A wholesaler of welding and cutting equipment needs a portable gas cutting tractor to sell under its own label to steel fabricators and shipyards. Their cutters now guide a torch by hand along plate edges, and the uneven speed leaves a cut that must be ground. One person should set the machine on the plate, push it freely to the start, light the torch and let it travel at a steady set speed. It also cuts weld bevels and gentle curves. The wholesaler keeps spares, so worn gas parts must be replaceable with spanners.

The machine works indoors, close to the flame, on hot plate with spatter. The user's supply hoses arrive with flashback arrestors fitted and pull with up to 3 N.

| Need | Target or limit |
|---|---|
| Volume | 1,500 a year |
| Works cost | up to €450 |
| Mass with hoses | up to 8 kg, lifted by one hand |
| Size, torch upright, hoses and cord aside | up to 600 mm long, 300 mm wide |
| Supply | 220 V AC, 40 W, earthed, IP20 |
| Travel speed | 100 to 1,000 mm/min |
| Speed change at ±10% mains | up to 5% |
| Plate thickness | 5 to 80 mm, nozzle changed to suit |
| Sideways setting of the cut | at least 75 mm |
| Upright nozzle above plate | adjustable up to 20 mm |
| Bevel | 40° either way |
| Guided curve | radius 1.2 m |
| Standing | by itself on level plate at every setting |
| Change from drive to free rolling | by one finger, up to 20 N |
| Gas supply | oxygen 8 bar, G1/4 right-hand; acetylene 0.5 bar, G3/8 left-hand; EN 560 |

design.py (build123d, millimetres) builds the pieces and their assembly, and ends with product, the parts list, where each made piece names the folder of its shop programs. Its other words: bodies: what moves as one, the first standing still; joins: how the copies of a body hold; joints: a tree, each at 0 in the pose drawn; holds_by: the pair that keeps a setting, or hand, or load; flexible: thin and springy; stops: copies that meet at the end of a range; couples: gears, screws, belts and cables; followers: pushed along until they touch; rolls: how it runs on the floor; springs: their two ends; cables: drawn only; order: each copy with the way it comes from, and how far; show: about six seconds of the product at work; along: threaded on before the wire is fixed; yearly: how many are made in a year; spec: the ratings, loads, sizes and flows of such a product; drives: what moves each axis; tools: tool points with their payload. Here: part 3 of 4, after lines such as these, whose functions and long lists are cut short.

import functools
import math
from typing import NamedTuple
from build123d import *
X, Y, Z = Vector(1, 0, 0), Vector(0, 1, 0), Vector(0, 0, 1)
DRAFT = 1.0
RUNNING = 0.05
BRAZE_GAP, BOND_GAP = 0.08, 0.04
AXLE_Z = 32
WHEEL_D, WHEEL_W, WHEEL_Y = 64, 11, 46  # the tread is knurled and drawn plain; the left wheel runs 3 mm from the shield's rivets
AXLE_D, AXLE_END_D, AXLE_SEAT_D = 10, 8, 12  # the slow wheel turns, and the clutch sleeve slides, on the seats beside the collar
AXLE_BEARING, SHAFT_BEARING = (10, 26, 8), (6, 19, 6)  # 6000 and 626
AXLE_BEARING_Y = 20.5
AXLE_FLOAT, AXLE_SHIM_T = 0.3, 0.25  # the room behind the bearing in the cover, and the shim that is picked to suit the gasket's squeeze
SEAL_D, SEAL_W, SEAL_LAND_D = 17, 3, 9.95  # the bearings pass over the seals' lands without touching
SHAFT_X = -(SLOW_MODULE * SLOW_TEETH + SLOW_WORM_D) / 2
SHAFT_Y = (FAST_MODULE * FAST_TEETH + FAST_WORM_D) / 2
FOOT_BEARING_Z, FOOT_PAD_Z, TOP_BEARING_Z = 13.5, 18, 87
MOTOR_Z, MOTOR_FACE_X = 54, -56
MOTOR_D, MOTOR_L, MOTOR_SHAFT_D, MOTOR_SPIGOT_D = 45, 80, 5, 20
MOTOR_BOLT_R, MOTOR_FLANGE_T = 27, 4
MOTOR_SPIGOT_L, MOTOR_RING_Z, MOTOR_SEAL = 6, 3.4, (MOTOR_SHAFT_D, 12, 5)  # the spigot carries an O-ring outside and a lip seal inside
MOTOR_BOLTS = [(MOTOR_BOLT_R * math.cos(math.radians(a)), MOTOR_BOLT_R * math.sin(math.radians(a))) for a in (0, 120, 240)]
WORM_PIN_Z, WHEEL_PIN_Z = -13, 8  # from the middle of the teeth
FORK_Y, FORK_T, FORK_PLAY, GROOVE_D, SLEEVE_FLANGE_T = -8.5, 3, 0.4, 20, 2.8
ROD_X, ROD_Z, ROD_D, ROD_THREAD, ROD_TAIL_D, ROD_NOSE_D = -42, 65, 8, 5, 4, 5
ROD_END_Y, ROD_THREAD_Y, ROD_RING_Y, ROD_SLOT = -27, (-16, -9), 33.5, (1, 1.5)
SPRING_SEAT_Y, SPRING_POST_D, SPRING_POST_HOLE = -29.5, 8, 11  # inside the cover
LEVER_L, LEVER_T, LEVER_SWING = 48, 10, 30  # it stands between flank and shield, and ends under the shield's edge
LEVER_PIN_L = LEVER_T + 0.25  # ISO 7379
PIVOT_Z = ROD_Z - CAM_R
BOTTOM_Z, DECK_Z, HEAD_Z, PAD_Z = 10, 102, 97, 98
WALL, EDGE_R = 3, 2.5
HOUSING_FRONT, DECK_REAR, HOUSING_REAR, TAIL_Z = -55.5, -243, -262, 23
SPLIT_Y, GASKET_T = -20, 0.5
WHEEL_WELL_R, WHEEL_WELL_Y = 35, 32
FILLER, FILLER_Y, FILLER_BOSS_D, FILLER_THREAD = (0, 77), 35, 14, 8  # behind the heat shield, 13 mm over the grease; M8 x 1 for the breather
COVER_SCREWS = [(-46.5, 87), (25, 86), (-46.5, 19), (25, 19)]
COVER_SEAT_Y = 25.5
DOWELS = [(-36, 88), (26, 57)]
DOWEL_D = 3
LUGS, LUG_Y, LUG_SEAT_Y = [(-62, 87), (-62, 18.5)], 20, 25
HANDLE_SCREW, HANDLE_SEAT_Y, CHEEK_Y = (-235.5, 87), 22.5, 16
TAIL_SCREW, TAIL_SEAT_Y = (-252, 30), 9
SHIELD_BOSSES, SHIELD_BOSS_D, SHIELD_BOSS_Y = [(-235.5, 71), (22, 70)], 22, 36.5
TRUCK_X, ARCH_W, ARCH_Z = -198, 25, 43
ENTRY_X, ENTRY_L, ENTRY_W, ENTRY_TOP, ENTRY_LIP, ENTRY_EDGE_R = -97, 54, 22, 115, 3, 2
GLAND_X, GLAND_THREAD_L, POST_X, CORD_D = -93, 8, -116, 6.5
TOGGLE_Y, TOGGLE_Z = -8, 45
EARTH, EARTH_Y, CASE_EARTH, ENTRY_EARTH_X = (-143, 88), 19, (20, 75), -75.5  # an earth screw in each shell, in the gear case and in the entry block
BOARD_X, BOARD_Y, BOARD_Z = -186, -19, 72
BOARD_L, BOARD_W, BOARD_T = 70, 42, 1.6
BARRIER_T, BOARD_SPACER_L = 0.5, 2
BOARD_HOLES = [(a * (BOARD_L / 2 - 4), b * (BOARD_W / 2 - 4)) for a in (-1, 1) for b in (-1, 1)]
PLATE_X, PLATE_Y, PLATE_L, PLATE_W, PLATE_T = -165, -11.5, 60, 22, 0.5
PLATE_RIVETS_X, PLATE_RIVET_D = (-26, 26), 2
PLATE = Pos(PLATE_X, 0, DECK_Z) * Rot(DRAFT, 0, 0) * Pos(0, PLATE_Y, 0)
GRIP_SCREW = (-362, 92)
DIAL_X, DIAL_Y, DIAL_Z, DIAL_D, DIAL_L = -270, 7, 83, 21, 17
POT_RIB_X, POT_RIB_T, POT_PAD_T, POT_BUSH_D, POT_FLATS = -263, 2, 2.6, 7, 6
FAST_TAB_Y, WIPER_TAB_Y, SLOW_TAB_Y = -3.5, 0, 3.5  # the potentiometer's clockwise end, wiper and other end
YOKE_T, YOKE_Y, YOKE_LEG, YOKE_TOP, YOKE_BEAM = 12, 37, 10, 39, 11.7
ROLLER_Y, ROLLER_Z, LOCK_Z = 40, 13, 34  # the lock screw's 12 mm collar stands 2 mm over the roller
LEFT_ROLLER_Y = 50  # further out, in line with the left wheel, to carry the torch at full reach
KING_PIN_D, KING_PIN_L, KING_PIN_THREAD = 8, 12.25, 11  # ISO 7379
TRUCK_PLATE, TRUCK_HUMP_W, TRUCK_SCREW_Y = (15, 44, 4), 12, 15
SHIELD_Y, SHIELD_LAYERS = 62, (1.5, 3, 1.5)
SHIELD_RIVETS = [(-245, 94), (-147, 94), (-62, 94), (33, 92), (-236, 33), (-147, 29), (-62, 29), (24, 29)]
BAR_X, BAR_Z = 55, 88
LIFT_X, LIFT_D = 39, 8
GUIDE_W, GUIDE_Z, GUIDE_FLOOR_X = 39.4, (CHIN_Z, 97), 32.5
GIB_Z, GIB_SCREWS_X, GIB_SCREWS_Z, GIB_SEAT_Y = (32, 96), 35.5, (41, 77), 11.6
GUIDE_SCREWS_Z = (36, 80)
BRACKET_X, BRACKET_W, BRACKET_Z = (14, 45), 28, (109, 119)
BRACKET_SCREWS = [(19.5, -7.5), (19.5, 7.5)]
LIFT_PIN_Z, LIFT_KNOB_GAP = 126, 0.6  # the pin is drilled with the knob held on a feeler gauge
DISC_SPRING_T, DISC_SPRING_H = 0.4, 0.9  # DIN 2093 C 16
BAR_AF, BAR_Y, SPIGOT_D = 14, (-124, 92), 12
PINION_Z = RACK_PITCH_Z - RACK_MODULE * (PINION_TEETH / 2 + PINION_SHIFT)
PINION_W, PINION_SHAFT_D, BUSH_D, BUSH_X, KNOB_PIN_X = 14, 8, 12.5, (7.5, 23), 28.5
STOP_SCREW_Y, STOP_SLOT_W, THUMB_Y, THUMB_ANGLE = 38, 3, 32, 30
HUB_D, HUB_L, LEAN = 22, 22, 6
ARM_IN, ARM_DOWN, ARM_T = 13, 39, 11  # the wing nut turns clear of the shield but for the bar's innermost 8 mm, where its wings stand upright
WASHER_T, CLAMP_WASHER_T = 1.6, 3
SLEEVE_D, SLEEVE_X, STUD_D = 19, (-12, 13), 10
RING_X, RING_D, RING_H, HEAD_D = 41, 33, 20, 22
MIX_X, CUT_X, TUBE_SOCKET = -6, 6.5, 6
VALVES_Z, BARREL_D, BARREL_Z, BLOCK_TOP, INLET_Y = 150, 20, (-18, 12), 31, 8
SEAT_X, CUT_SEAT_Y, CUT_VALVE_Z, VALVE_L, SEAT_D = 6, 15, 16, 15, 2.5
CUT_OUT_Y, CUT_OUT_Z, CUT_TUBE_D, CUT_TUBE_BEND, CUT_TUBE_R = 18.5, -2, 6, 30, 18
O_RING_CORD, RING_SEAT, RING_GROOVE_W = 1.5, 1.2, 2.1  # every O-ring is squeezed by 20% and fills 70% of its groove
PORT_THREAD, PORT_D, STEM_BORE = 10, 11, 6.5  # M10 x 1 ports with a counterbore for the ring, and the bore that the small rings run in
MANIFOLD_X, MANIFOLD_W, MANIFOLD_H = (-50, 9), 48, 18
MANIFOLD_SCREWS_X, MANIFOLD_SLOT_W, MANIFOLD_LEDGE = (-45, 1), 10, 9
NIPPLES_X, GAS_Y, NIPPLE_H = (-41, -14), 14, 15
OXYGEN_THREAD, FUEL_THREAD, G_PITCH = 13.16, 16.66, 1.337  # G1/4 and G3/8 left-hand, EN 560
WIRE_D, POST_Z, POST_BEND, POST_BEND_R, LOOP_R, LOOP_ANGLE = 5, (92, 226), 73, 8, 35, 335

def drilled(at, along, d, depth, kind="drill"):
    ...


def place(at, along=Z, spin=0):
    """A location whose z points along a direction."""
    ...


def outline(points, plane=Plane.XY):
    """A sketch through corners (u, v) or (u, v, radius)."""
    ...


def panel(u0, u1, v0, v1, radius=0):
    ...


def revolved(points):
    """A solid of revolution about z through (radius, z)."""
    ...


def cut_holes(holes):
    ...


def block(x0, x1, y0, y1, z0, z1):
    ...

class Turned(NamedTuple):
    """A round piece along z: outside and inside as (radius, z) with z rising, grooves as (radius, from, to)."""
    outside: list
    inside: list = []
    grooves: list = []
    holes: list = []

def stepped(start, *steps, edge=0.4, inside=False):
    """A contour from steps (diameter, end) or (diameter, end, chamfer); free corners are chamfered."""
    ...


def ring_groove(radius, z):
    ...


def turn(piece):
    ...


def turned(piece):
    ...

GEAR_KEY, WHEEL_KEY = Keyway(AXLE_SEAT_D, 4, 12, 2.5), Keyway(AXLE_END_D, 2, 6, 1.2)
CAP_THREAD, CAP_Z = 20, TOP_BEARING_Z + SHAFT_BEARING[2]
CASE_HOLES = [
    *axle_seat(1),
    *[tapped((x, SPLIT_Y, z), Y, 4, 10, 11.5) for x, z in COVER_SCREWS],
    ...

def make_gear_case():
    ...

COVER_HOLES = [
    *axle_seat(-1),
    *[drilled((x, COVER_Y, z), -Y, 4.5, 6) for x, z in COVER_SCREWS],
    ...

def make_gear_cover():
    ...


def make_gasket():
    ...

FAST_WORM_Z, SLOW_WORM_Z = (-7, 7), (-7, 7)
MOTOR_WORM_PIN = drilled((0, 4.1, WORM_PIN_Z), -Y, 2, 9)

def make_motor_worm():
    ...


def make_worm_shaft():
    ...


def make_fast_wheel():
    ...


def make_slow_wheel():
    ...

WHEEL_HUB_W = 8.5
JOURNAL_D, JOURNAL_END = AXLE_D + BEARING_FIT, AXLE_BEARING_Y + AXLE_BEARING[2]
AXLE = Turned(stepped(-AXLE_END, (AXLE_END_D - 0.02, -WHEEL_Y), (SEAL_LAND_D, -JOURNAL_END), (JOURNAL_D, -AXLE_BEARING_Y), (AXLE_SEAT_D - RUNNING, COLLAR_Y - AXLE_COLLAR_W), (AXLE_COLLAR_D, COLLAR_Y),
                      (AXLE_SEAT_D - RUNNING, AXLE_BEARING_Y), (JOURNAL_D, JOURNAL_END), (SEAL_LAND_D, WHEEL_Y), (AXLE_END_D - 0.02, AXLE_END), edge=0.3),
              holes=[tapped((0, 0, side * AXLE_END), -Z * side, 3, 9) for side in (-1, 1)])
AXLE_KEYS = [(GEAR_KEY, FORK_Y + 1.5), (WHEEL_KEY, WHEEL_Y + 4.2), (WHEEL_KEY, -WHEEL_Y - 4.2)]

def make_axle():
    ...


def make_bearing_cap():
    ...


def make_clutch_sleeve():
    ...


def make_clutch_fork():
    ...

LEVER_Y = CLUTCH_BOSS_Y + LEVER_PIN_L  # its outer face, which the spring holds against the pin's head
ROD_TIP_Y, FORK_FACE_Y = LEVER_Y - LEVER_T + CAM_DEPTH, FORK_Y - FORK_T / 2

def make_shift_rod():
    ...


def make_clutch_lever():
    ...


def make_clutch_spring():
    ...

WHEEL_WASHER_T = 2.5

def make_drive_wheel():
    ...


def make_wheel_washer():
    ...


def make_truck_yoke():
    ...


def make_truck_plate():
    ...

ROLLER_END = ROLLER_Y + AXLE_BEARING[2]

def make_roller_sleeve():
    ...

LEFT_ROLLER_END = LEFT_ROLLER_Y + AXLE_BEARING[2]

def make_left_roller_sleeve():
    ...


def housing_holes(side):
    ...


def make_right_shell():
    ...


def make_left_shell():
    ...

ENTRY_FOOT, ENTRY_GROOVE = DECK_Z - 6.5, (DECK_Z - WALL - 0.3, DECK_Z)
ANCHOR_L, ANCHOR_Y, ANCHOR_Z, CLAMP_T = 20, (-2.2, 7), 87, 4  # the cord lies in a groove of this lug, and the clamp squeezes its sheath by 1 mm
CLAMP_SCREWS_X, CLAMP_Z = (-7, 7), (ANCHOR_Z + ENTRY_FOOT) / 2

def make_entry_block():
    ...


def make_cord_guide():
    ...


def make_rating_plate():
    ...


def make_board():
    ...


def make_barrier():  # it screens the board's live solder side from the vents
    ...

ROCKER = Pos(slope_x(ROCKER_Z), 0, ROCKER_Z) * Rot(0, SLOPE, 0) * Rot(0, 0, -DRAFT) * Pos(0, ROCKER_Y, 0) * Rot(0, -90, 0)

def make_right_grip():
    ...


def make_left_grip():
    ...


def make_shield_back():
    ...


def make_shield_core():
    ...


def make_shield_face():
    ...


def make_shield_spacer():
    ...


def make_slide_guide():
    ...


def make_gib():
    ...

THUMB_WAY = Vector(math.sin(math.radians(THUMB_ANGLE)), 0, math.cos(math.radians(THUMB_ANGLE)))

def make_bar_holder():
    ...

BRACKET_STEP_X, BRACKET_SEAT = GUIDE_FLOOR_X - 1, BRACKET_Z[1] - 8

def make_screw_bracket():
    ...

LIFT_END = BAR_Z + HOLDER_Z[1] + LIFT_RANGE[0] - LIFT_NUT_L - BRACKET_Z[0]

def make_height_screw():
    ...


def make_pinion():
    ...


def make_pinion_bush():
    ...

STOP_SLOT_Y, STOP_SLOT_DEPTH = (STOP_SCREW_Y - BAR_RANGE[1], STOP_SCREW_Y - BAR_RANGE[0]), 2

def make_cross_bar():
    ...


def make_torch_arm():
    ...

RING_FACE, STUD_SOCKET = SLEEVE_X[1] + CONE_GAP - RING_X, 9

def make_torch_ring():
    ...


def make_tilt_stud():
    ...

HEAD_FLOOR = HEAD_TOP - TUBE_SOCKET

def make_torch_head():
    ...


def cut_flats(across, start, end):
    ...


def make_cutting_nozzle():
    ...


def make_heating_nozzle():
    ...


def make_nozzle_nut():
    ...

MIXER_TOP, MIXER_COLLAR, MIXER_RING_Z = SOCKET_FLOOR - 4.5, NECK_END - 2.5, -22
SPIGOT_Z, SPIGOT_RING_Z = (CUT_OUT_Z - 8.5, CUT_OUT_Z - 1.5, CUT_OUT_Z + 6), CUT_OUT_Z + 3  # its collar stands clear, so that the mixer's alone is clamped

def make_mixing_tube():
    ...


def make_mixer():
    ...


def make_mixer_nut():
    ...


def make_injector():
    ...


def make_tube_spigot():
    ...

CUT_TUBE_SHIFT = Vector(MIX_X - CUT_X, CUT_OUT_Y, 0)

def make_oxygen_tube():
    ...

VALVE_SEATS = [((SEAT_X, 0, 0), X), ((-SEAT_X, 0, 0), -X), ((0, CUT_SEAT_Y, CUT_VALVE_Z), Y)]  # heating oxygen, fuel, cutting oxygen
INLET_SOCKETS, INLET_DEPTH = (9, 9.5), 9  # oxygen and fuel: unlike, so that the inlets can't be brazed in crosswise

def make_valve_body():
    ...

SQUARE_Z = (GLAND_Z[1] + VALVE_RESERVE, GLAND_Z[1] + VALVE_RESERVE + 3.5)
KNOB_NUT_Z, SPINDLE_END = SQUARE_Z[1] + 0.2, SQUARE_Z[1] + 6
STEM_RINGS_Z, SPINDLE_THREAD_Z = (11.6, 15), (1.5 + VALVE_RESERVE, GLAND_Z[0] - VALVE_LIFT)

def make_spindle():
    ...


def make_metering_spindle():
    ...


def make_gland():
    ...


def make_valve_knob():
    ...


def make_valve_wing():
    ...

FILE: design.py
# The hoses end in EN 560 unions with cone seats, G1/8 right-hand for oxygen and G1/8 left-hand for fuel: neither nut goes onto the other gas's inlet.
BARB_D, BARB_L, FERRULE_L = 6.8, 14, 15.5
INLET_THREAD, INLET_PITCH, INLET_THREAD_Z = 9.73, 0.907, (3, 9)
INLET_COLLAR, INLET_SPIGOT_L, INLET_BORE, INLET_MOUTH = (12, 1), 6, 4, 7.2
INLET_H = INLET_THREAD_Z[1]
INLET_NUT_AF, INLET_NUT_Z = 12, (INLET_THREAD_Z[0], INLET_H + 2, INLET_H + 3.5)
INLET_FERRULE_Z = INLET_NUT_Z[2] + 0.5


def inlet(socket_d):
    """A nipple that is brazed into the valve body."""
    return Turned(stepped(-INLET_SPIGOT_L, (socket_d - BRAZE_GAP, 0), (*INLET_COLLAR, 0.2), (INLET_THREAD, INLET_H, 0.6)),
                  [(INLET_BORE / 2, -INLET_SPIGOT_L), (INLET_BORE / 2, INLET_H - (INLET_MOUTH - INLET_BORE) / 2), (INLET_MOUTH / 2, INLET_H)], [(INLET_THREAD / 2 - 0.7, INLET_COLLAR[1], INLET_THREAD_Z[0])])


def make_oxygen_inlet():
    return turned(inlet(INLET_SOCKETS[0]))


def make_fuel_inlet():
    return turned(inlet(INLET_SOCKETS[1]))


# ================================================================ manifold
NIPPLE_SOCKET, PLUG_D, PLUG_L, PASSAGE_Z = 5, 8, 3, 8
MANIFOLD_HOLES = [*[drilled((x, 0, MANIFOLD_LEDGE), -Z, 5.5, MANIFOLD_LEDGE + 1) for x in MANIFOLD_SCREWS_X],
                  *[hole for y in (-GAS_Y, GAS_Y) for x in NIPPLES_X for hole in (drilled((x, y, MANIFOLD_H), -Z, 10, NIPPLE_SOCKET, "flat"), drilled((x, y, MANIFOLD_H), -Z, 5, MANIFOLD_H - PASSAGE_Z))],
                  *[hole for y in (-GAS_Y, GAS_Y) for hole in (drilled((MANIFOLD_X[0], y, PASSAGE_Z), X, 6, NIPPLES_X[1] - MANIFOLD_X[0] + 3), drilled((MANIFOLD_X[0], y, PASSAGE_Z), X, PLUG_D, PLUG_L, "flat"))]]
MANIFOLD_PLAN = panel(*MANIFOLD_X, -MANIFOLD_W / 2, MANIFOLD_W / 2, 3)
MANIFOLD_PLUG = Turned(stepped(0, (PLUG_D - BRAZE_GAP, PLUG_L), edge=0.3))


def make_manifold():
    with BuildPart() as part:
        extrude(outline(MANIFOLD_PLAN), MANIFOLD_H)
        chamfer(part.edges().group_by(Axis.Z)[-1], 0.6)
        with BuildSketch(Plane.XY.offset(MANIFOLD_LEDGE)):
            with Locations((MANIFOLD_SCREWS_X[0] - 10, 0), (MANIFOLD_SCREWS_X[1] + 10, 0)):
                SlotCenterToCenter(20, MANIFOLD_SLOT_W)
        extrude(amount=MANIFOLD_H, mode=Mode.SUBTRACT)
        cut_holes(MANIFOLD_HOLES)
    return part.part


def nipple(thread):
    """An EN 560 hose nipple with its cone seat and Whitworth thread."""
    mouth = thread / 2 - 1.6
    return Turned(stepped(-NIPPLE_SOCKET, (10 - BRAZE_GAP, 0), (thread, NIPPLE_H, 0.9)), [(2.5, -NIPPLE_SOCKET), (2.5, NIPPLE_H - mouth + 2.5), (mouth, NIPPLE_H)], [(thread / 2 - 1, 2, 5)])


def make_oxygen_nipple():
    return turned(nipple(OXYGEN_THREAD))


def make_fuel_nipple():
    return turned(nipple(FUEL_THREAD))


def make_manifold_plug():
    return turned(MANIFOLD_PLUG)


# ================================================================ bought parts
def prism(af, start, end):
    with BuildPart() as part:
        with BuildSketch(Plane.XY.offset(start)):
            RegularPolygon(af / 2, 6, major_radius=False)
        extrude(amount=end - start)
    return part.part


def screw(d, length, head, socket=0):
    """head: its outline (radius, z) from the shank outward."""
    top = head[-1][1]
    with BuildPart() as part:
        revolve(outline([(0, -length), (0.4 * d, -length), (d / 2, 0.1 * d - length), *([(d / 2, 0)] if head[0][1] >= 0 else []), *head, (0, top)], Plane.XZ), Axis.Z)
        if socket:
            add(prism(socket, top - 0.45 * d, top), mode=Mode.SUBTRACT)
    return part.part


def make_cap_screw(d, length):
    r = {4: 3.5, 5: 4.25}[d]
    return screw(d, length, [(r, 0), (r, 0.9 * d), (r - 0.1 * d, d)], d - 1)


def make_sunk_screw(d, length):
    return screw(d, length, [(d / 2, -0.62 * d), (1.12 * d, 0)], {3: 2, 4: 2.5}[d])


def make_button_screw(length):
    return screw(6, length, [(5.25, 0), (5.25, 0.5), (4.4, 1.9), (3.2, 2.8), (2.4, 3.3)], 4)


def make_pan_screw(d, length, head_d, head_h):
    with BuildPart() as part:
        add(screw(d, length, [(head_d / 2, 0), (head_d / 2, head_h * 0.45), (head_d * 0.3, head_h)]))
        with Locations((0, 0, head_h)), PolarLocations(0, 2, angular_range=180):
            Box(head_d / 2, 0.7, head_h, mode=Mode.SUBTRACT)
    return part.part


def make_hex_bolt(length):
    with BuildPart() as part:
        add(screw(6, length, [(4, 0), (4, 1)]))
        add(prism(10, 0, 4))
    return part.part


def make_set_screw(d, length, point_d=0, point_l=0):
    with BuildPart() as part:
        turn(Turned(stepped(-length, *([(point_d, point_l - length, 0.2)] if point_d else []), (d, 0), edge=0.1 * d)))
        add(prism(d / 2, -0.4 * d, 0), mode=Mode.SUBTRACT)
    return part.part


def make_gib_screw():
    with BuildPart() as part:
        turn(Turned(stepped(-20, (2.8, -17.5, 0.1), (4, 0, 0.3), (7, 2.6, 0.3))))
        with Locations((0, 0, 2.6)):
            Box(8, 1.2, 2.4, mode=Mode.SUBTRACT)
    return part.part


def make_king_pin(length=KING_PIN_L):
    with BuildPart() as part:
        turn(Turned(stepped(-length - KING_PIN_THREAD, (6, -length), (KING_PIN_D - 0.04, 0, 0.2), (13, 5.5))))
        add(prism(4, 2.5, 5.5), mode=Mode.SUBTRACT)
    return part.part


def make_knurled_screw(d, length):
    """DIN 464"""
    height, rim = {5: (11.5, 4), 6: (15, 5)}[d]
    with BuildPart() as part:
        turn(Turned(stepped(-length, (d, 0, 0.1 * d), (2 * d, height - rim), (4 * d, height)), holes=[drilled((0, 0, height), -Z, d - 1, 2)]))
        with Locations((0, 0, height - rim / 2)), PolarLocations(2 * d + 0.1, 8 * d):
            Box(0.7, 0.7, rim + 1, rotation=(0, 0, 45), mode=Mode.SUBTRACT)
    return part.part

def wings(span, root, top, thickness):
    for side in (-1, 1):
        points = [(root - 1, 1), (span / 2 + 1, top - 4, 2.5), (span / 2 - 4, top + 0.8, 2.5), (root - 1, top * 0.45)]
        extrude(outline([(side * p[0], *p[1:]) for p in points], Plane.XZ), thickness / 2, both=True)


def make_wing_nut():
    with BuildPart() as part:
        turn(Turned([(6, 0), (4.8, 7.8)], [(3, 0), (3, 7.8)]))
        wings(30, 5.2, 15.6, 2.4)
    return part.part


def make_nut(af, d, height):
    with BuildPart() as part:
        add(prism(af, 0, height))
        Cylinder(d / 2, 3 * height, mode=Mode.SUBTRACT)
    return part.part


def make_lock_nut():
    with BuildPart() as part:
        add(prism(7, 0, 3.2))
        revolve(outline([(0, 3.2), (3.3, 3.2), (3.3, 4.4), (2.8, 5), (0, 5)], Plane.XZ), Axis.Z)
        Cylinder(2, 12, mode=Mode.SUBTRACT)
    return part.part


def make_ring(bore, outside, height, edge=0):
    return turned(Turned(stepped(0, (outside, height), edge=edge), stepped(0, (bore, height), edge=edge, inside=True)))


def make_disc_spring():
    """Drawn free, 0.15 mm into bracket and knob: it presses with 140 N, eight times the weight that hangs on the screw."""
    return revolved([(4.1, 0), (4.1, DISC_SPRING_T), (8, DISC_SPRING_H), (8, DISC_SPRING_H - DISC_SPRING_T)])


def make_spring_washer():
    with BuildPart() as part:
        add(make_ring(6.1, 11.8, WASHER_T))
        add(block(0, 7, -0.3, 0.3, 0, WASHER_T), mode=Mode.SUBTRACT)
    return part.part


def make_pin(d, length):
    return turned(Turned(stepped(0, (d, length), edge=0.1 * d)))


def make_rivet(grip):
    with BuildPart() as part:
        revolve(outline([(0, -grip - 1.8), (1.6, -grip - 1.3), (2.6, -grip), (1.5, -grip), (1.5, 0), (2.6, 0), (1.6, 1.3), (0, 1.8)], Plane.XZ), Axis.Z)
    return part.part


def make_drive_rivet():
    """Its grooves' lips stand 0.04 over the hole."""
    r = PLATE_RIVET_D / 2 + 0.02
    return revolved([(0, -3), (r - 0.2, -3), (r, -2.6), (r, 0), (1.75, 0), (1.55, 0.7), (0.8, 1.2), (0, 1.3)])


def make_key(key):
    with BuildPart() as part:
        with BuildSketch():
            SlotOverall(key.length, key.w)
        extrude(amount=key.w)
    return part.part


def race_d(size):
    return size[0] + 0.32 * (size[1] - size[0])


def ball_row(size, play):
    """The row of balls as a plain rib"""
    race, (start, end) = race_d(size) / 2 + play, (size[2] / 3 - play / 2, 2 * size[2] / 3 + play / 2)
    return [(race, start), (race + 0.4, start), (race + 0.4, end), (race, end)]


def make_inner_ring(size):
    return turned(Turned([(race_d(size) / 2, 0), *ball_row(size, 0), (race_d(size) / 2, size[2])], stepped(0, (size[0], size[2]), edge=0.3, inside=True)))


def make_outer_ring(size):
    bore, outside, width = size
    race, lip = race_d(size) / 2 + RUNNING, outside / 2 - 0.13 * (outside - bore)
    return turned(Turned(stepped(0, (outside, width), edge=0.3), [(lip, 0), (lip, 0.3), (race, 0.3), *ball_row(size, RUNNING), (race, width - 0.3), (lip, width - 0.3), (lip, width)]))


def make_lip_seal(shaft_d, bore, width):
    """Drawn free, with the grease toward +z: its rim is 0.2 over the bore, and its lip 0.4 under the shaft."""
    lip, rim = shaft_d / 2 - 0.2, bore / 2 + 0.1
    return revolved([(lip + 0.8, 0), (rim - 0.3, 0), (rim, 0.4), (rim, width - 0.4), (rim - 0.3, width), (rim - 1, width), (rim - 1, 1), (lip + 1.4, 1), (lip + 0.8, width - 0.2), (lip, width - 0.6)])


def make_breather():
    """Air passes its bore, a membrane in its head that holds grease back, and four side holes."""
    with BuildPart() as part:
        turn(Turned(stepped(-7, (FILLER_THREAD, 0, 0.5), (12, 5.5)), holes=[drilled((0, 0, -7), Z, 3, 11, "flat")]))
        add(prism(12, 0.8, 2.6))
        cut_holes([drilled(way * 6 + Z * 3.6, -way, 1, 12) for way in (X, Y)])
    return part.part


def make_cord_bush():
    """It lines the entry block between the gland and the cord's lug; drawn free, 0.2 over its hole."""
    return make_ring(CORD_D + 0.3, 10.9, ENTRY_TOP - GLAND_THREAD_L - ENTRY_FOOT, 0.3)


def make_cord_clamp():
    with BuildPart() as part:
        with BuildSketch():
            SlotOverall(ANCHOR_L + 1, 7)
            with Locations(*[(x, 0) for x in CLAMP_SCREWS_X]):
                Circle(1.6, mode=Mode.SUBTRACT)
        extrude(amount=CLAMP_T)
    return part.part


def make_o_ring(bore):
    with BuildPart() as part:
        Torus((bore + O_RING_CORD) / 2, O_RING_CORD / 2)
    return part.part


def make_motor():
    """Along +z, with the flange's face at z = 0."""
    with BuildPart() as part:
        turn(Turned(stepped(-MOTOR_L, (MOTOR_D - 3, 14 - MOTOR_L, 2), (MOTOR_D, 0), (MOTOR_SPIGOT_D - 0.02, MOTOR_SPIGOT_L)),
                    stepped(-MOTOR_L, (MOTOR_SHAFT_D + 0.1, MOTOR_SPIGOT_L - MOTOR_SEAL[2], 0), (MOTOR_SEAL[1], MOTOR_SPIGOT_L, 0.3), inside=True), [ring_groove(MOTOR_SPIGOT_D / 2 - RING_SEAT, MOTOR_RING_Z)]))
        with BuildSketch():
            for y, z in MOTOR_BOLTS:
                with Locations((y, z)):
                    Circle(4.3)
                with Locations((y * 0.85, z * 0.85)):
                    Rectangle(MOTOR_BOLT_R * 0.3, 8.6, rotation=math.degrees(math.atan2(z, y)))
            with Locations(*MOTOR_BOLTS):
                Circle(2.25, mode=Mode.SUBTRACT)
        extrude(amount=-MOTOR_FLANGE_T)
    return part.part


def make_rotor():
    with BuildPart() as part:
        turn(Turned(stepped(-MOTOR_L - 12, (MOTOR_SHAFT_D, SHAFT_X - MOTOR_FACE_X + FAST_WORM_Z[1]))))
        cut_holes([MOTOR_WORM_PIN._replace(at=(0, 4, SHAFT_X - MOTOR_FACE_X + WORM_PIN_Z))])
    return part.part


def make_fan():
    with BuildPart() as part:
        turn(Turned(stepped(0, (14, 9)), stepped(0, (MOTOR_SHAFT_D - 0.04, 9), edge=0.3, inside=True)))
        with Locations((0, 0, 4.5)), PolarLocations(13, 7):
            Box(15, 9, 1.2, rotation=(40, 0, 0))
    return part.part


def make_star_knob(d, height, hub_d, bore, pin_z, thick):
    with BuildPart() as part:
        revolve(outline([(0, 0), (hub_d / 2, 0), (hub_d / 2, height - thick - 2, 2), (d / 2, height - thick + 1, 2), (d / 2, height - 2, 2), (d / 4, height, 20), (0, height)], Plane.XZ), Axis.Z)
        with PolarLocations(d * 0.72, 6):
            Cylinder(d * 0.3, 3 * height, mode=Mode.SUBTRACT)
        cut_holes([drilled((0, 0, 0), Z, bore, 15, "flat"), drilled((0, hub_d / 2, pin_z), -Y, 3, hub_d)])
    return part.part


def make_cord_gland():
    with BuildPart() as part:
        turn(Turned([(6, -GLAND_THREAD_L), (6, 5.5), (8.35, 5.5), (8.35, 16), (6, 22)], [(3.3, -GLAND_THREAD_L), (3.3, 22)]))
        add(make_nut(15, 12, 3.5))
    return part.part


def make_plug():
    """Angled CEE 7/7 plug, pins along +z, cord along +x."""
    with BuildPart() as part:
        with BuildSketch():
            Circle(18.3)
            Rectangle(33, 40, mode=Mode.INTERSECT)
        extrude(amount=-18)
        with BuildSketch(Plane.XY.offset(-18)):
            RectangleRounded(33, 34, 8)
        extrude(amount=-13, dir=Z, taper=-14)
        with BuildSketch(Plane.YZ):
            with Locations((0, -23)):
                RectangleRounded(17, 14, 4)
        extrude(amount=46, taper=2.5)
        for x in (35, 38.5, 42):
            with Locations((x, 0, -23)), GridLocations(1, 14, 1, 2):
                Box(1.2, 5, 16, mode=Mode.SUBTRACT)
        with GridLocations(1, 19, 1, 2):
            add(revolved([(0, 0), (2.4, 0), (2.4, 19, 2.2), (0, 19)]))
        with GridLocations(1, 35, 1, 2):
            Box(4, 3, 36, mode=Mode.SUBTRACT)
        with Locations((-10, 0, 0)):
            Cylinder(2.6, 24, mode=Mode.SUBTRACT)
    return part.part


def make_cable_tie():
    with BuildPart() as part:
        turn(Turned(stepped(-2, (19, 2), edge=0), stepped(-2, (17, 2), edge=0, inside=True)))
        with Locations((11.5, 0, 0)):
            Box(5.5, 7, 6.5)
    return part.part


def make_rocker_case():
    with BuildPart() as part:
        add(block(-11, 11, -4.9, 4.9, 0, 1.8))
        add(block(-9.5, 9.5, -3.5, 3.5, -12, 0))
        add(block(-8.1, 8.1, -2.9, 2.9, -3, 2), mode=Mode.SUBTRACT)
        with Locations((0, 0, -14)), GridLocations(7, 4, 2, 2):
            Box(0.6, 2.8, 4)
    return part.part


def make_rocker():
    with BuildPart() as part:
        extrude(outline([(-7.3, 0), (0, -3, 1), (7.3, 0), (7.3, 5), (0, 3.2), (-7.3, 3.2)], Plane.XZ), 2.85, both=True)
    return part.part


def make_toggle_case():
    with BuildPart() as part:
        add(block(-6.5, 6.5, -6, 6, -WALL - 11, -WALL))
        add(make_ring(4.6, 6.35, 8).moved(Pos(0, 0, -WALL)))
        with Locations((0, 0, -WALL - 13)), GridLocations(4.7, 4.8, 3, 2):
            Box(0.8, 2, 4)
    return part.part


def make_toggle():
    with BuildPart() as part:
        Sphere(2.28)
        turn(Turned(stepped(0, (2.6, 14), edge=0.3)))
    return part.part


def make_lever_cap():
    return turned(Turned(stepped(2.8, (8.5, 23), edge=0.8), holes=[drilled((0, 0, 2.8), Z, 2.56, 11.2, "flat")]))


def make_pot_case():
    with BuildPart() as part:
        turn(Turned(stepped(-8, (11, 0), (POT_BUSH_D, 6.5), edge=0.3)))
        cut_flats(POT_FLATS, 0, 6.5)
        cut_holes([drilled((0, 0, 6.5), -Z, 4.05, 8, "flat")])
        with Locations(*[(-7, y, -5) for y in (FAST_TAB_Y, WIPER_TAB_Y, SLOW_TAB_Y)]):
            Box(5, 1, 0.6)
    return part.part


def make_pot_shaft():
    with BuildPart() as part:
        turn(Turned(stepped(-1.5, (4, 20), edge=0.3)))
        add(block(1.2, 3, -3, 3, 9, 21), mode=Mode.SUBTRACT)
    return part.part


def make_speed_knob():
    with BuildPart() as part:
        turn(Turned(stepped(0, (DIAL_D - 4, 5), (DIAL_D, DIAL_L), edge=0.8)))
        with Locations((0, 0, 5 + DIAL_L / 2)), PolarLocations(DIAL_D / 2 + 0.3, 12):
            Cylinder(1.3, DIAL_L, mode=Mode.SUBTRACT)
        with BuildSketch():
            Circle(1.99)
        extrude(amount=12, mode=Mode.SUBTRACT)
        add(block(1.2, 2.5, -2, 2, 1.2, 12))
    return part.part


def make_earth_lug():
    with BuildPart() as part:
        with BuildSketch():
            Circle(4)
            Rectangle(2 * LUG_BLADE_X, 4.8)
            Circle(2.15, mode=Mode.SUBTRACT)
        extrude(amount=LUG_T)
        with GridLocations(2 * LUG_BLADE_X, 1, 2, 1):
            Box(LUG_T, 4.8, LUG_H, align=(Align.CENTER, Align.CENTER, Align.MIN))
    return part.part


UNION_Z = (NIPPLE_H - 8.5, NIPPLE_H + 2, NIPPLE_H + 5)


def make_union_tail(thread):
    mouth, neck = thread / 2 - 1.6, UNION_Z[2] + 2
    return turned(Turned([(mouth - 1.5, NIPPLE_H - 1.5), (mouth + 0.5, NIPPLE_H + 0.5), (mouth + 0.5, UNION_Z[1]), (4, UNION_Z[1]), (4, neck), (BARB_D / 2, neck), (BARB_D / 2, neck + BARB_L)], [(2.2, NIPPLE_H - 1.5), (2.2, neck + BARB_L)]))


def make_hose_tail():
    """The tail of a G1/8 union; it doesn't turn with its nut, so the hose isn't twisted."""
    mouth, collar, end = INLET_MOUTH / 2, 4.15, INLET_FERRULE_Z + BARB_L
    return turned(Turned([(mouth - 1, INLET_H - 1), (collar, INLET_H + collar - mouth), (collar, INLET_NUT_Z[1]), (BARB_D / 2, INLET_NUT_Z[1]), (BARB_D / 2, end)], [(INLET_BORE / 2, INLET_H - 1), (INLET_BORE / 2, end)]))


def make_union_nut(thread, af, heights=UNION_Z, hole=8.3, left=False):
    """A left-hand nut has notched corners."""
    low, lip, top = heights
    notch = [(af / 2 + 0.1, (low + top - 1) / 2, (low + top + 1) / 2)] * left
    with BuildPart() as part:
        add(prism(af, low, top))
        add(turned(Turned(stepped(low, (af * 1.2, top), edge=af * 0.11), stepped(low, (thread, lip), (hole, top), edge=0, inside=True), notch)), mode=Mode.INTERSECT)
    return part.part


def make_ferrule():
    """A crimped ferrule, drawn in one with the hose end that it grips"""
    return turned(Turned([(5.6, 0), (6.2, 0.8), (6.2, 3), (5.8, 4), (5.8, 11), (6.2, 12), (6.2, 14), (6.7, FERRULE_L)], [(BARB_D / 2, 0), (BARB_D / 2, FERRULE_L)]))


# ================================================================ places
BAR = Pos(BAR_X, 0, BAR_Z)
ARM = BAR * Pos(0, BAR_Y[1] + HUB_L / 2, 0) * Rot(0, -LEAN, 0)
TORCH = ARM * Pos(RING_X, -ARM_IN, -ARM_DOWN)
VALVES = TORCH * Pos(MIX_X, 0, VALVES_Z)
SEATS = [VALVES * place(seat, way, spin) for (seat, way), spin in zip(VALVE_SEATS, (0, 0, 30))]
MANIFOLD_TOP = PAD_Z + MANIFOLD_H
MOTOR = place((MOTOR_FACE_X, 0, MOTOR_Z), X)
AXLE_PLACE = place((0, 0, AXLE_Z), Y, 180)
ROD = place((ROD_X, 0, ROD_Z), Y)
BARRIER = place((BOARD_X, BOARD_Y, BOARD_Z), Y)
BOARD = BARRIER * Pos(0, 0, BARRIER_T + BOARD_SPACER_L)
POT = Pos(POT_RIB_X + POT_PAD_T / 2, DIAL_Y, DIAL_Z) * Rot(0, -90, 0)
TOGGLE = Pos(HOUSING_REAR, 0, TOGGLE_Z) * Rot(0, 0, DRAFT) * Pos(0, TOGGLE_Y, 0) * Rot(0, -90, 0)
PLUG = place((-88, -64, 236), (-0.33, -0.88, -0.35), 170)
SIDES = (-1, 1)
EARTH_SEATS = [*[place((EARTH[0], side * EARTH_Y, EARTH[1]), -Y * side, 90 * side) for side in SIDES], place((MOTOR_FACE_X, *CASE_EARTH), -X, 50), place((ENTRY_EARTH_X, 0, ENTRY_FOOT), -Z, 90)]
TOOTHED_T, LUG_T, LUG_BLADE_X, LUG_H = 0.5, 0.8, 6, 8
CLAMP = place((GLAND_X, ANCHOR_Y[0], CLAMP_Z), -Y)
INLETS = [VALVES * Pos(0, y, BLOCK_TOP) for y in (INLET_Y, -INLET_Y)]
COIL_CENTRE, COIL_SIZE = Vector(-137, -30, 178), (30, 47)
TIES = [place(COIL_CENTRE + Z * COIL_SIZE[1], X, 0), place(COIL_CENTRE - Z * COIL_SIZE[1], X, 180)]
SOCKETS = {"mains": (23.5, 12.5, 180, 7.92), "motor": (-21, 11, 90, 5.08), "speed": (-27.5, -2.5, -90, 5)}  # on the board: x and y of the first pin, direction and distance of the second


def spot(location, *point):
    return [round(v, 3) for v in (location * Pos(*point)).position]


def way(location, *direction):
    return [round(v, 5) for v in (location * Pos(*direction)).position - location.position]


if __name__ == "__main__":
    bearing_places = [place((0, side * AXLE_BEARING_Y, AXLE_Z), Y * side) for side in SIDES] + [place((TRUCK_X, side * y, ROLLER_Z), Y * side) for side, y in zip(SIDES, (ROLLER_Y, LEFT_ROLLER_Y))]
    wheel_places = [AXLE_PLACE * Rot(180 * (side < 0), 0, 0) * Pos(0, 0, WHEEL_Y) for side in SIDES]
    shield_top = SHIELD_Y + sum(SHIELD_LAYERS)
    outer_6000, inner_6000, seal = make_outer_ring(AXLE_BEARING), make_inner_ring(AXLE_BEARING), make_lip_seal(AXLE_D, SEAL_D, SEAL_W)
    outer_626, inner_626 = make_outer_ring(SHAFT_BEARING), make_inner_ring(SHAFT_BEARING)
    m4x12, m4x20, sunk_m4, washer_m6 = make_cap_screw(4, 12), make_cap_screw(4, 20), make_sunk_screw(4, 10), make_ring(6.4, 12, WASHER_T)
    wheel, wheel_washer, wheel_key, wheel_screw = make_drive_wheel(), make_wheel_washer(), make_key(WHEEL_KEY), make_sunk_screw(3, 10)
    spacer, shield_bolt, rivet = make_shield_spacer(), make_hex_bolt(40), make_rivet(sum(SHIELD_LAYERS))
    spindle, gland, o_ring, valve_knob, lock_nut, tail, ferrule = make_spindle(), make_gland(), make_o_ring(4), make_valve_knob(), make_lock_nut(), make_hose_tail(), make_ferrule()
    oxygen_nipple, fuel_nipple, plug, m5x16 = make_oxygen_nipple(), make_fuel_nipple(), make_manifold_plug(), make_cap_screw(5, 16)
    dowel, gib_screw, board_screw, tie, large_washer = make_pin(DOWEL_D + 0.012, 16), make_gib_screw(), make_pan_screw(3, 10, 5.6, 2.4), make_cable_tie(), make_ring(6.4, 18, WASHER_T)
    sealing_ring, clamp_washer, spring_washer, drive_rivet = make_o_ring(8.5), make_ring(6.4, 17, CLAMP_WASHER_T), make_spring_washer(), make_drive_rivet()
    m4x10, board_spacer, earth_lug, toothed_washer, earth_screw = make_cap_screw(4, 10), make_ring(3.2, 6, BOARD_SPACER_L), make_earth_lug(), make_ring(4.3, 8, TOOTHED_T), make_pan_screw(4, 8, 8, 3.1)
    on_key = lambda key, z: AXLE_PLACE * Pos(key.floor, 0, z) * Rot(0, 90, 0)
    assembly = Compound(children=[
        Pos() * make_gear_case(),  # Gear case-1
        Pos() * make_gear_cover(),  # Gear cover-1
        Pos(0, SPLIT_Y, 0) * Rot(90, 0, 0) * make_gasket(),  # Gasket-1
        *[place((x, SPLIT_Y + 6, z), -Y) * dowel for x, z in DOWELS],  # Dowel
        *[place((x, -COVER_SEAT_Y, z), -Y) * m4x12 for x, z in COVER_SCREWS],  # Screw M4x12
        *[MOTOR * Pos(y, z, -MOTOR_FLANGE_T) * Rot(180, 0, 0) * m4x10 for y, z in MOTOR_BOLTS],  # Screw M4x10
        *[place((x, side * LUG_SEAT_Y, z), Y * side) * m4x12 for side in SIDES for x, z in LUGS],  # Screw M4x12
        MOTOR * make_motor(),  # Motor-1
        MOTOR * make_rotor(),  # Motor rotor-1
        MOTOR * Pos(0, 0, MOTOR_SPIGOT_L - MOTOR_SEAL[2]) * make_lip_seal(*MOTOR_SEAL),  # Motor seal-1
        MOTOR * Pos(0, 0, MOTOR_RING_Z) * make_o_ring(17.5),  # Motor O-ring-1
        place((FILLER[0], FILLER_Y, FILLER[1]), Y) * make_ring(8.2, 11.5, 1),  # Breather washer-1
        place((FILLER[0], FILLER_Y + 1, FILLER[1]), Y) * make_breather(),  # Breather-1
        MOTOR * Pos(0, 0, -MOTOR_L - 12) * make_fan(),  # Fan-1
        place((SHAFT_X, 0, MOTOR_Z), X) * make_motor_worm(),  # Motor worm-1
        place((SHAFT_X + WORM_PIN_Z, 0, MOTOR_Z - 4), Z) * make_pin(2.02, 8),  # Worm pin-1
        Pos(SHAFT_X, SHAFT_Y, AXLE_Z) * make_worm_shaft(),  # Worm shaft-1
        Pos(SHAFT_X, SHAFT_Y, MOTOR_Z) * Rot(0, 0, -90) * make_fast_wheel(),  # Fast worm wheel-1
        place((SHAFT_X, SHAFT_Y - 6, MOTOR_Z + WHEEL_PIN_Z), Y) * make_pin(2.52, 12),  # Wheel pin-1
        *[Pos(SHAFT_X, SHAFT_Y, z) * outer_626 for z in (FOOT_BEARING_Z, TOP_BEARING_Z)],  # Shaft bearing outer
        *[Pos(SHAFT_X, SHAFT_Y, z) * inner_626 for z in (FOOT_BEARING_Z, TOP_BEARING_Z)],  # Shaft bearing inner
        Pos(SHAFT_X, SHAFT_Y, CAP_Z) * make_bearing_cap(),  # Bearing cap-1
        AXLE_PLACE * make_axle(),  # Axle-1
        AXLE_PLACE * Pos(0, 0, SHAFT_Y) * make_slow_wheel(),  # Slow worm wheel-1
        on_key(*AXLE_KEYS[0]) * make_key(GEAR_KEY),  # Gear key-1
        AXLE_PLACE * make_clutch_sleeve(),  # Clutch sleeve-1
        Pos(0, FORK_FACE_Y + FORK_T, AXLE_Z) * Rot(90, 0, 0) * make_clutch_fork(),  # Clutch fork-1
        ROD * make_shift_rod(),  # Shift rod-1
        ROD * Pos(0, 0, ROD_RING_Y) * make_o_ring(5.5),  # Rod O-ring-1
        place((ROD_X, FORK_FACE_Y, ROD_Z), -Y) * make_nut(8, ROD_THREAD, 4.7),  # Fork nut-1
        ROD * Pos(0, 0, SPRING_SEAT_Y) * make_clutch_spring(),  # Clutch spring-1
        Pos(ROD_X, LEVER_Y, PIVOT_Z) * Rot(0, LEVER_SWING / 2, 0) * Rot(90, 0, 0) * make_clutch_lever(),  # Clutch lever-1
        place((ROD_X, LEVER_Y, PIVOT_Z), Y) * make_king_pin(LEVER_PIN_L),  # Lever pin-1
        *[on_key(*seat) * wheel_key for seat in AXLE_KEYS[:0:-1]],  # Wheel key
        *[at * outer_6000 for at in bearing_places],  # Bearing outer
        *[at * inner_6000 for at in bearing_places],  # Bearing inner
        place((0, -JOURNAL_END - AXLE_FLOAT, AXLE_Z), Y) * make_ring(18, 25, AXLE_SHIM_T),  # Shim-1
        *[place((0, side * WHEEL_WELL_Y, AXLE_Z), -Y * side) * seal for side in SIDES],  # Shaft seal
        *[at * wheel for at in wheel_places],  # Drive wheel
        *[at * Pos(0, 0, WHEEL_HUB_W) * wheel_washer for at in wheel_places],  # Wheel washer
        *[at * Pos(0, 0, WHEEL_HUB_W + WHEEL_WASHER_T) * wheel_screw for at in wheel_places],  # Wheel screw
        Pos() * make_right_shell(),  # Right shell-1
        Pos() * make_left_shell(),  # Left shell-1
        place((HANDLE_SCREW[0], -HANDLE_SEAT_Y, HANDLE_SCREW[1]), -Y) * make_cap_screw(4, 45),  # Screw M4x45-1
        place((TAIL_SCREW[0], -TAIL_SEAT_Y, TAIL_SCREW[1]), -Y) * make_cap_screw(4, 16),  # Screw M4x16-1
        PLATE * make_rating_plate(),  # Rating plate-1
        *[PLATE * Pos(x, 0, PLATE_T) * drive_rivet for x in PLATE_RIVETS_X],  # Plate rivet
        Pos() * make_right_grip(),  # Right grip-1
        Pos() * make_left_grip(),  # Left grip-1
        place((GRIP_SCREW[0], 3, GRIP_SCREW[1]), Y) * make_pan_screw(2.9, 13, 5.5, 2.4),  # Grip screw-1
        POT * make_pot_case(),  # Potentiometer-1
        POT * make_pot_shaft(),  # Potentiometer shaft-1
        POT * Pos(0, 0, POT_PAD_T) * make_nut(9, POT_BUSH_D, 2),  # Potentiometer nut-1
        POT * Pos(0, 0, POT.position.X - DIAL_X) * make_speed_knob(),  # Speed knob-1
        ROCKER * make_rocker_case(),  # Mains switch-1
        ROCKER * make_rocker(),  # Mains switch rocker-1
        TOGGLE * make_toggle_case(),  # Reversing switch-1
        TOGGLE * Pos(0, 0, 3.5) * make_toggle(),  # Reversing switch lever-1
        TOGGLE * Pos(0, 0, 3.5) * make_lever_cap(),  # Lever cap-1
        TOGGLE * make_nut(9, 6.35, 2),  # Switch nut-1
        BARRIER * make_barrier(),  # Barrier-1
        *[BARRIER * Pos(x, y, BARRIER_T) * board_spacer for x, y in BOARD_HOLES],  # Board spacer
        BOARD * make_board(),  # Control board-1
        *[BOARD * Pos(x, y, BOARD_T) * board_screw for x, y in BOARD_HOLES],  # Board screw
        *[seat * Pos(0, 0, z) * toothed_washer for seat in EARTH_SEATS for z in (0, TOOTHED_T + LUG_T)],  # Toothed washer
        *[seat * Pos(0, 0, TOOTHED_T) * earth_lug for seat in EARTH_SEATS],  # Earth lug
        *[seat * Pos(0, 0, 2 * TOOTHED_T + LUG_T) * earth_screw for seat in EARTH_SEATS],  # Earth screw
        Pos(ENTRY_X, 0, 0) * make_entry_block(),  # Entry block-1
        Pos(GLAND_X, 0, ENTRY_TOP) * make_cord_gland(),  # Cord gland-1
        Pos(GLAND_X, 0, ENTRY_FOOT) * make_cord_bush(),  # Cord grommet-1
        CLAMP * make_cord_clamp(),  # Cord clamp-1
        *[CLAMP * Pos(x, 0, CLAMP_T) * board_screw for x in CLAMP_SCREWS_X],  # Clamp screw
        Pos(POST_X, 0, POST_Z[0]) * make_cord_guide(),  # Cord guide-1
        Pos(POST_X, 0, ENTRY_FOOT - 2.5) * make_nut(8, 5, 2.5),  # Guide nut-1
        PLUG * make_plug(),  # Mains plug-1
        *[at * tie for at in TIES],  # Cable tie
        Pos(TRUCK_X, 0, YOKE_TOP) * make_truck_plate(),  # Truck plate-1
        *[place((TRUCK_X, side * TRUCK_SCREW_Y, YOKE_TOP + 0.22), -Z) * sunk_m4 for side in SIDES],  # Countersunk screw M4
        *[place((GUIDE_FLOOR_X - 0.12, 0, z), X) * sunk_m4 for z in GUIDE_SCREWS_Z],  # Countersunk screw M4
        place((TRUCK_X - YOKE_T / 2, 0, 0), X) * make_truck_yoke(),  # Truck yoke-1
        place((TRUCK_X, 0, YOKE_TOP - KING_PIN_L), -Z) * make_king_pin(),  # King pin-1
        place((TRUCK_X, 0.02 - KING_PIN_D / 2 - 35, LOCK_Z), -Y) * make_knurled_screw(6, 35),  # Lock screw-1
        place((TRUCK_X, -YOKE_Y, ROLLER_Z), -Y) * make_roller_sleeve(),  # Roller sleeve-1
        place((TRUCK_X, YOKE_Y, ROLLER_Z), Y) * make_left_roller_sleeve(),  # Left roller sleeve-1
        *[place((TRUCK_X, side * end, ROLLER_Z), Y * side) * washer_m6 for side, end in zip(SIDES, (ROLLER_END, LEFT_ROLLER_END))],  # Washer M6
        place((TRUCK_X, -ROLLER_END - WASHER_T, ROLLER_Z), -Y) * make_button_screw(20),  # Roller screw-1
        place((TRUCK_X, LEFT_ROLLER_END + WASHER_T, ROLLER_Z), Y) * make_button_screw(30),  # Left roller screw-1
        Pos(0, SHIELD_Y + SHIELD_LAYERS[0], 0) * Rot(90, 0, 0) * make_shield_back(),  # Shield back-1
        Pos(0, shield_top - SHIELD_LAYERS[2], 0) * Rot(90, 0, 0) * make_shield_core(),  # Shield core-1
        Pos(0, shield_top, 0) * Rot(90, 0, 0) * make_shield_face(),  # Shield face-1
        *[place((x, shield_top, z), Y) * rivet for x, z in SHIELD_RIVETS],  # Rivet
        *[place((x, SHIELD_BOSS_Y, z), Y) * spacer for x, z in SHIELD_BOSSES],  # Shield spacer
        *[place((x, shield_top, z), Y) * large_washer for x, z in SHIELD_BOSSES],  # Large washer
        *[place((x, shield_top + WASHER_T, z), Y) * shield_bolt for x, z in SHIELD_BOSSES],  # Shield bolt
        Pos() * make_slide_guide(),  # Slide guide-1
        Pos() * make_gib(),  # Gib-1
        *[place((GIB_SCREWS_X, -GIB_SEAT_Y - 21, z), -Y, 20) * gib_screw for z in GIB_SCREWS_Z],  # Gib screw
        Pos() * make_screw_bracket(),  # Screw bracket-1
        *[Pos(x, y, BRACKET_SEAT) * m4x20 for x, y in BRACKET_SCREWS],  # Screw M4x20
        Pos(LIFT_X, 0, BRACKET_Z[0]) * make_height_screw(),  # Height screw-1
        place((LIFT_X, 0, BRACKET_Z[0] + LIFT_END), -Z) * make_ring(5.3, 10, 1),  # Stop washer-1
        place((LIFT_X, 0, BRACKET_Z[0] + LIFT_END - 1), -Z) * make_cap_screw(5, 8),  # Screw M5x8-1
        Pos(LIFT_X, 0, BRACKET_Z[1] + (LIFT_KNOB_GAP - DISC_SPRING_H) / 2) * make_disc_spring(),  # Disc spring-1
        Pos(LIFT_X, 0, BRACKET_Z[1] + LIFT_KNOB_GAP) * make_star_knob(48, 26, 18, LIFT_D, LIFT_PIN_Z - BRACKET_Z[1] - LIFT_KNOB_GAP, 12),  # Height knob-1
        place((LIFT_X, -9, LIFT_PIN_Z), Y) * make_pin(3.02, 18),  # Height knob pin-1
        BAR * make_bar_holder(),  # Bar holder-1
        BAR * place((0, 0, PINION_Z), X) * make_pinion(),  # Pinion-1
        BAR * place((0, 0, PINION_Z), X) * make_pinion_bush(),  # Pinion bush-1
        BAR * place((BUSH_X[1] + 0.2, 0, PINION_Z), X) * make_star_knob(36, 22, 14, PINION_SHAFT_D, KNOB_PIN_X - BUSH_X[1] - 0.2, 11),  # Bar knob-1
        BAR * place((KNOB_PIN_X, 0, PINION_Z - 7), Z) * make_pin(3.02, 14),  # Bar knob pin-1
        BAR * place(Y * THUMB_Y + THUMB_WAY * (BAR_AF / 2 + 10), THUMB_WAY) * make_knurled_screw(5, 10),  # Thumb screw-1
        BAR * place((-BAR_AF / 2 + STOP_SLOT_DEPTH - 8.3, STOP_SCREW_Y, 0), -X) * make_set_screw(4, 8, 2.8, 2.2),  # Stop screw-1
        BAR * make_cross_bar(),  # Cross bar-1
        ARM * make_torch_arm(),  # Torch arm-1
        ARM * place((0, HUB_L / 2, 0), Y) * clamp_washer,  # Clamp washer-1
        ARM * place((0, HUB_L / 2 + CLAMP_WASHER_T, 0), Y) * spring_washer,  # Spring washer-1
        ARM * place((0, HUB_L / 2 + CLAMP_WASHER_T + WASHER_T, 0), Y) * make_hex_bolt(16),  # Arm bolt-1

        TORCH * make_torch_ring(),  # Torch ring-1
        TORCH * place((RING_FACE, 0, 0), -X) * make_tilt_stud(),  # Tilt stud-1
        TORCH * place((SLEEVE_X[0] - RING_X, 0, 0), -X) * clamp_washer,  # Clamp washer-2
        TORCH * place((SLEEVE_X[0] - RING_X - CLAMP_WASHER_T, 0, 0), -X, 90) * make_wing_nut(),  # Wing nut-1
        TORCH * place(((HEAD_D - RUNNING) / 2 + 6, 0, 0), X) * make_set_screw(5, 6),  # Ring screw-1
        TORCH * make_torch_head(),  # Torch head-1
        TORCH * make_cutting_nozzle(),  # Cutting nozzle-1
        TORCH * make_heating_nozzle(),  # Heating nozzle-1
        TORCH * make_nozzle_nut(),  # Nozzle nut-1
        TORCH * Pos(MIX_X, 0, 0) * make_mixing_tube(),  # Mixing tube-1
        TORCH * Pos(CUT_X, 0, HEAD_FLOOR) * Rot(0, 0, math.degrees(math.atan2(CUT_TUBE_SHIFT.Y, CUT_TUBE_SHIFT.X))) * make_oxygen_tube(),  # Oxygen tube-1
        VALVES * make_mixer(),  # Mixer-1
        VALVES * make_mixer_nut(),  # Mixer nut-1
        VALVES * Pos(0, CUT_OUT_Y, 0) * make_tube_spigot(),  # Tube spigot-1
        VALVES * make_injector(),  # Injector-1
        VALVES * make_valve_body(),  # Valve body-1
        SEATS[0] * make_metering_spindle(),  # Metering spindle-1
        *[seat * spindle for seat in SEATS[1:]],  # Spindle
        *[seat * Pos(0, 0, z) * o_ring for z in STEM_RINGS_Z for seat in SEATS],  # O-ring
        VALVES * Pos(0, CUT_OUT_Y, SPIGOT_RING_Z) * o_ring,  # O-ring-7
        *[seat * Pos(0, 0, VALVE_L - RING_GROOVE_W / 2) * sealing_ring for seat in SEATS],  # Sealing ring
        VALVES * Pos(0, 0, MIXER_RING_Z) * sealing_ring,  # Sealing ring-4
        *[seat * gland for seat in SEATS],  # Gland
        *[seat * valve_knob for seat in SEATS[:2]],  # Valve knob
        SEATS[2] * make_valve_wing(),  # Valve wing-1
        *[seat * Pos(0, 0, KNOB_NUT_Z) * lock_nut for seat in SEATS],  # Handle nut
        INLETS[0] * make_oxygen_inlet(),  # Oxygen inlet-1
        INLETS[1] * make_fuel_inlet(),  # Fuel inlet-1
        *[at * tail for at in INLETS],  # Hose tail
        INLETS[0] * make_union_nut(INLET_THREAD, INLET_NUT_AF, INLET_NUT_Z, BARB_D + 0.2),  # Oxygen inlet nut-1
        INLETS[1] * make_union_nut(INLET_THREAD, INLET_NUT_AF, INLET_NUT_Z, BARB_D + 0.2, left=True),  # Fuel inlet nut-1
        *[at * Pos(0, 0, INLET_FERRULE_Z) * ferrule for at in INLETS],  # Ferrule
        Pos(0, 0, PAD_Z) * make_manifold(),  # Manifold-1
        *[Pos(x, 0, PAD_Z + MANIFOLD_LEDGE) * m5x16 for x in MANIFOLD_SCREWS_X],  # Screw M5x16
        *[place((MANIFOLD_X[0], y, PAD_Z + PASSAGE_Z), X) * plug for y in (-GAS_Y, GAS_Y)],  # Manifold plug
        *[Pos(x, -GAS_Y, MANIFOLD_TOP) * oxygen_nipple for x in NIPPLES_X],  # Oxygen nipple
        *[Pos(x, GAS_Y, MANIFOLD_TOP) * fuel_nipple for x in NIPPLES_X],  # Fuel nipple
        Pos(NIPPLES_X[1], -GAS_Y, MANIFOLD_TOP) * make_union_tail(OXYGEN_THREAD),  # Oxygen union tail-1
        Pos(NIPPLES_X[1], -GAS_Y, MANIFOLD_TOP) * make_union_nut(OXYGEN_THREAD, 17),  # Oxygen union nut-1
        Pos(NIPPLES_X[1], GAS_Y, MANIFOLD_TOP) * make_union_tail(FUEL_THREAD),  # Fuel union tail-1
        Pos(NIPPLES_X[1], GAS_Y, MANIFOLD_TOP) * make_union_nut(FUEL_THREAD, 19, left=True),  # Fuel union nut-1
        *[Pos(NIPPLES_X[1], y, MANIFOLD_TOP + UNION_Z[2] + 2) * ferrule for y in (-GAS_Y, GAS_Y)],  # Ferrule
    ])


# ================================================================ product
def made(folder, material, finish, *threads):
    return {"folder": folder, "material": material, "finish": finish, **({"threads": list(threads)} if threads else {})}


def bought(name, finish, material, grams, *threads):
    return {"bought": name, "finish": finish, "material": material, "grams": grams, **({"threads": list(threads)} if threads else {})}


def male(d, pitch, start, end):
    return {"male": True, "d": d, "pitch": pitch, "from": [0, 0, start], "to": [0, 0, end]}


def female(d, pitch, start, end):
    return {**male(d, pitch, start, end), "male": False}


def left_hand(thread):
    return {**thread, "left": True}


def threads_of(holes):
    return [{"male": False, "d": h.d, "pitch": h.pitch, "from": list(h.at), "to": list(Vector(h.at) + Vector(h.along) * h.thread)} for h in holes if h.pitch]


def copies(name, *numbers):
    return [f"{name}-{n}" for n in numbers]


def ones(*names):
    return [f"{name}-1" for name in names]


def put(names, direction=None, travel=40, **more):
    names = [names] if isinstance(names, str) else names
    return {"put": names, **({"from": [round(v, 5) for v in direction], "travel": travel} if direction else {}), **more}


def group(name, *steps):
    return {"group": name, "steps": list(steps)}


def earthing(number, direction):
    """The first toothed washer bites through the paint, the second locks the screw."""
    return [put(name, direction) for name in (f"Toothed washer-{2 * number - 1}", f"Earth lug-{number}", f"Toothed washer-{2 * number}", f"Earth screw-{number}")]


def hinge(name, on, moves, at, axis, **more):
    return {"name": name, "type": "hinge", "on": on, "moves": moves, "at": list(at), "axis": list(axis), **more}


def run(d, finish, *points):
    """A cable through (body, point) or (body, point, direction); a missing direction follows the neighbours."""
    places = [Vector(*p[1]) for p in points]
    heading = lambda k: (places[min(k + 1, len(places) - 1)] - places[k]).normalized() if k == 0 else (places[k] - places[k - 1]).normalized() + ((places[k + 1] - places[k]).normalized() if k + 1 < len(places) else Vector())
    return {"d": d, "finish": finish, "through": [[p[0], [round(v, 2) for v in p[1]], [round(v, 3) for v in (Vector(*p[2]) if len(p) > 2 else heading(k)).normalized()]] for k, p in enumerate(points)]}


def wire(d, finish, *points):
    return run(d, finish, *[("frame", *p) if isinstance(p[0], (tuple, list)) else ("frame", p) for p in points])


def coil():
    """The mains cord's turns: they lie close in the ties, at the top and bottom, and fan out between."""
    for k in range(-1, 27):
        turn_no, a = (k + 1) // 8, math.radians(45 * k)
        out, across = [(-3.4, 3.4), (3.4, 3.4), (-3.4, -3.4), (3.4, -3.4)][turn_no]
        fan = 1 + 1.3 * abs(math.cos(a))
        yield tuple(COIL_CENTRE + Vector(-(COIL_SIZE[0] + out * fan) * math.cos(a), across * fan, -(COIL_SIZE[1] + out) * math.sin(a)))


FREE_STEEL, BRASS, DIE_CAST = "free-cutting steel 11SMnPb30", "brass C360", "aluminium A380"
UP, AHEAD = way(TORCH, 0, 0, 1), way(TORCH, 1, 0, 0)
back = lambda direction: [-v for v in direction]
EARTH_COLOUR = "#9bb52a plastic"
VALVE_NAMES = ["heating oxygen", "fuel", "cutting oxygen"]
VALVE_SPINDLES = ["Metering spindle-1", "Spindle-1", "Spindle-2"]
SPINDLE_THREADS = [male(PORT_THREAD, 1, *SPINDLE_THREAD_Z), male(4, 0.7, SQUARE_Z[1] + 1.2, SPINDLE_END)]
VALVE_HANDLES = ["Valve knob-1", "Valve knob-2", "Valve wing-1"]
HOSE_START = MANIFOLD_TOP + UNION_Z[2] + 2 + FERRULE_L
CORD_END = (GLAND_X, 0, ANCHOR_Z - 4.5)
RIGHT_EARTH, LEFT_EARTH, HEAD_EARTH, ENTRY_EARTH = [[spot(seat, side * LUG_BLADE_X, 0, TOOTHED_T + LUG_H) for side in SIDES] for seat in EARTH_SEATS]
on_board = lambda socket, pole: spot(BOARD * Pos(*SOCKETS[socket][:2]) * Rot(0, 0, SOCKETS[socket][2]), SOCKETS[socket][3] * (pole > 0), 0, BOARD_T)
hose_end = lambda y: ("torch", spot(VALVES, 0, y, BLOCK_TOP + INLET_FERRULE_Z + FERRULE_L), back(UP))

product = {
    "name": "Hand-guided gas cutting tractor",
    "yearly": 1500,
    "pieces": {
        "Gear case": made("gear_case", "aluminium A356", "#2a2a2c paint", *threads_of(CASE_HOLES)),
        "Gear cover": made("gear_cover", DIE_CAST, "#2a2a2c paint", *threads_of(COVER_HOLES)),
        "Gasket": made("gasket", "card", "black card"),
        "Motor worm": made("motor_worm", "case-hardening steel 16MnCr5", "steel"),
        "Worm shaft": made("worm_shaft", "case-hardening steel 16MnCr5", "steel"),
        "Fast worm wheel": made("fast_wheel", "phosphor bronze", "bronze"),
        "Slow worm wheel": made("slow_wheel", "phosphor bronze", "bronze"),
        "Bearing cap": made("bearing_cap", FREE_STEEL, "blackened steel", male(CAP_THREAD, 1, 0.6, PAD_Z - CAP_Z - 0.3)),
        "Axle": made("axle", "steel C45", "steel", *threads_of(AXLE.holes)),
        "Drive wheel": made("drive_wheel", "case-hardening steel 16MnCr5", "dark grey steel"),
        "Wheel washer": made("wheel_washer", FREE_STEEL, "dark grey steel"),
        "Right shell": made("right_shell", DIE_CAST, "#77736f paint", *threads_of(housing_holes(-1))),
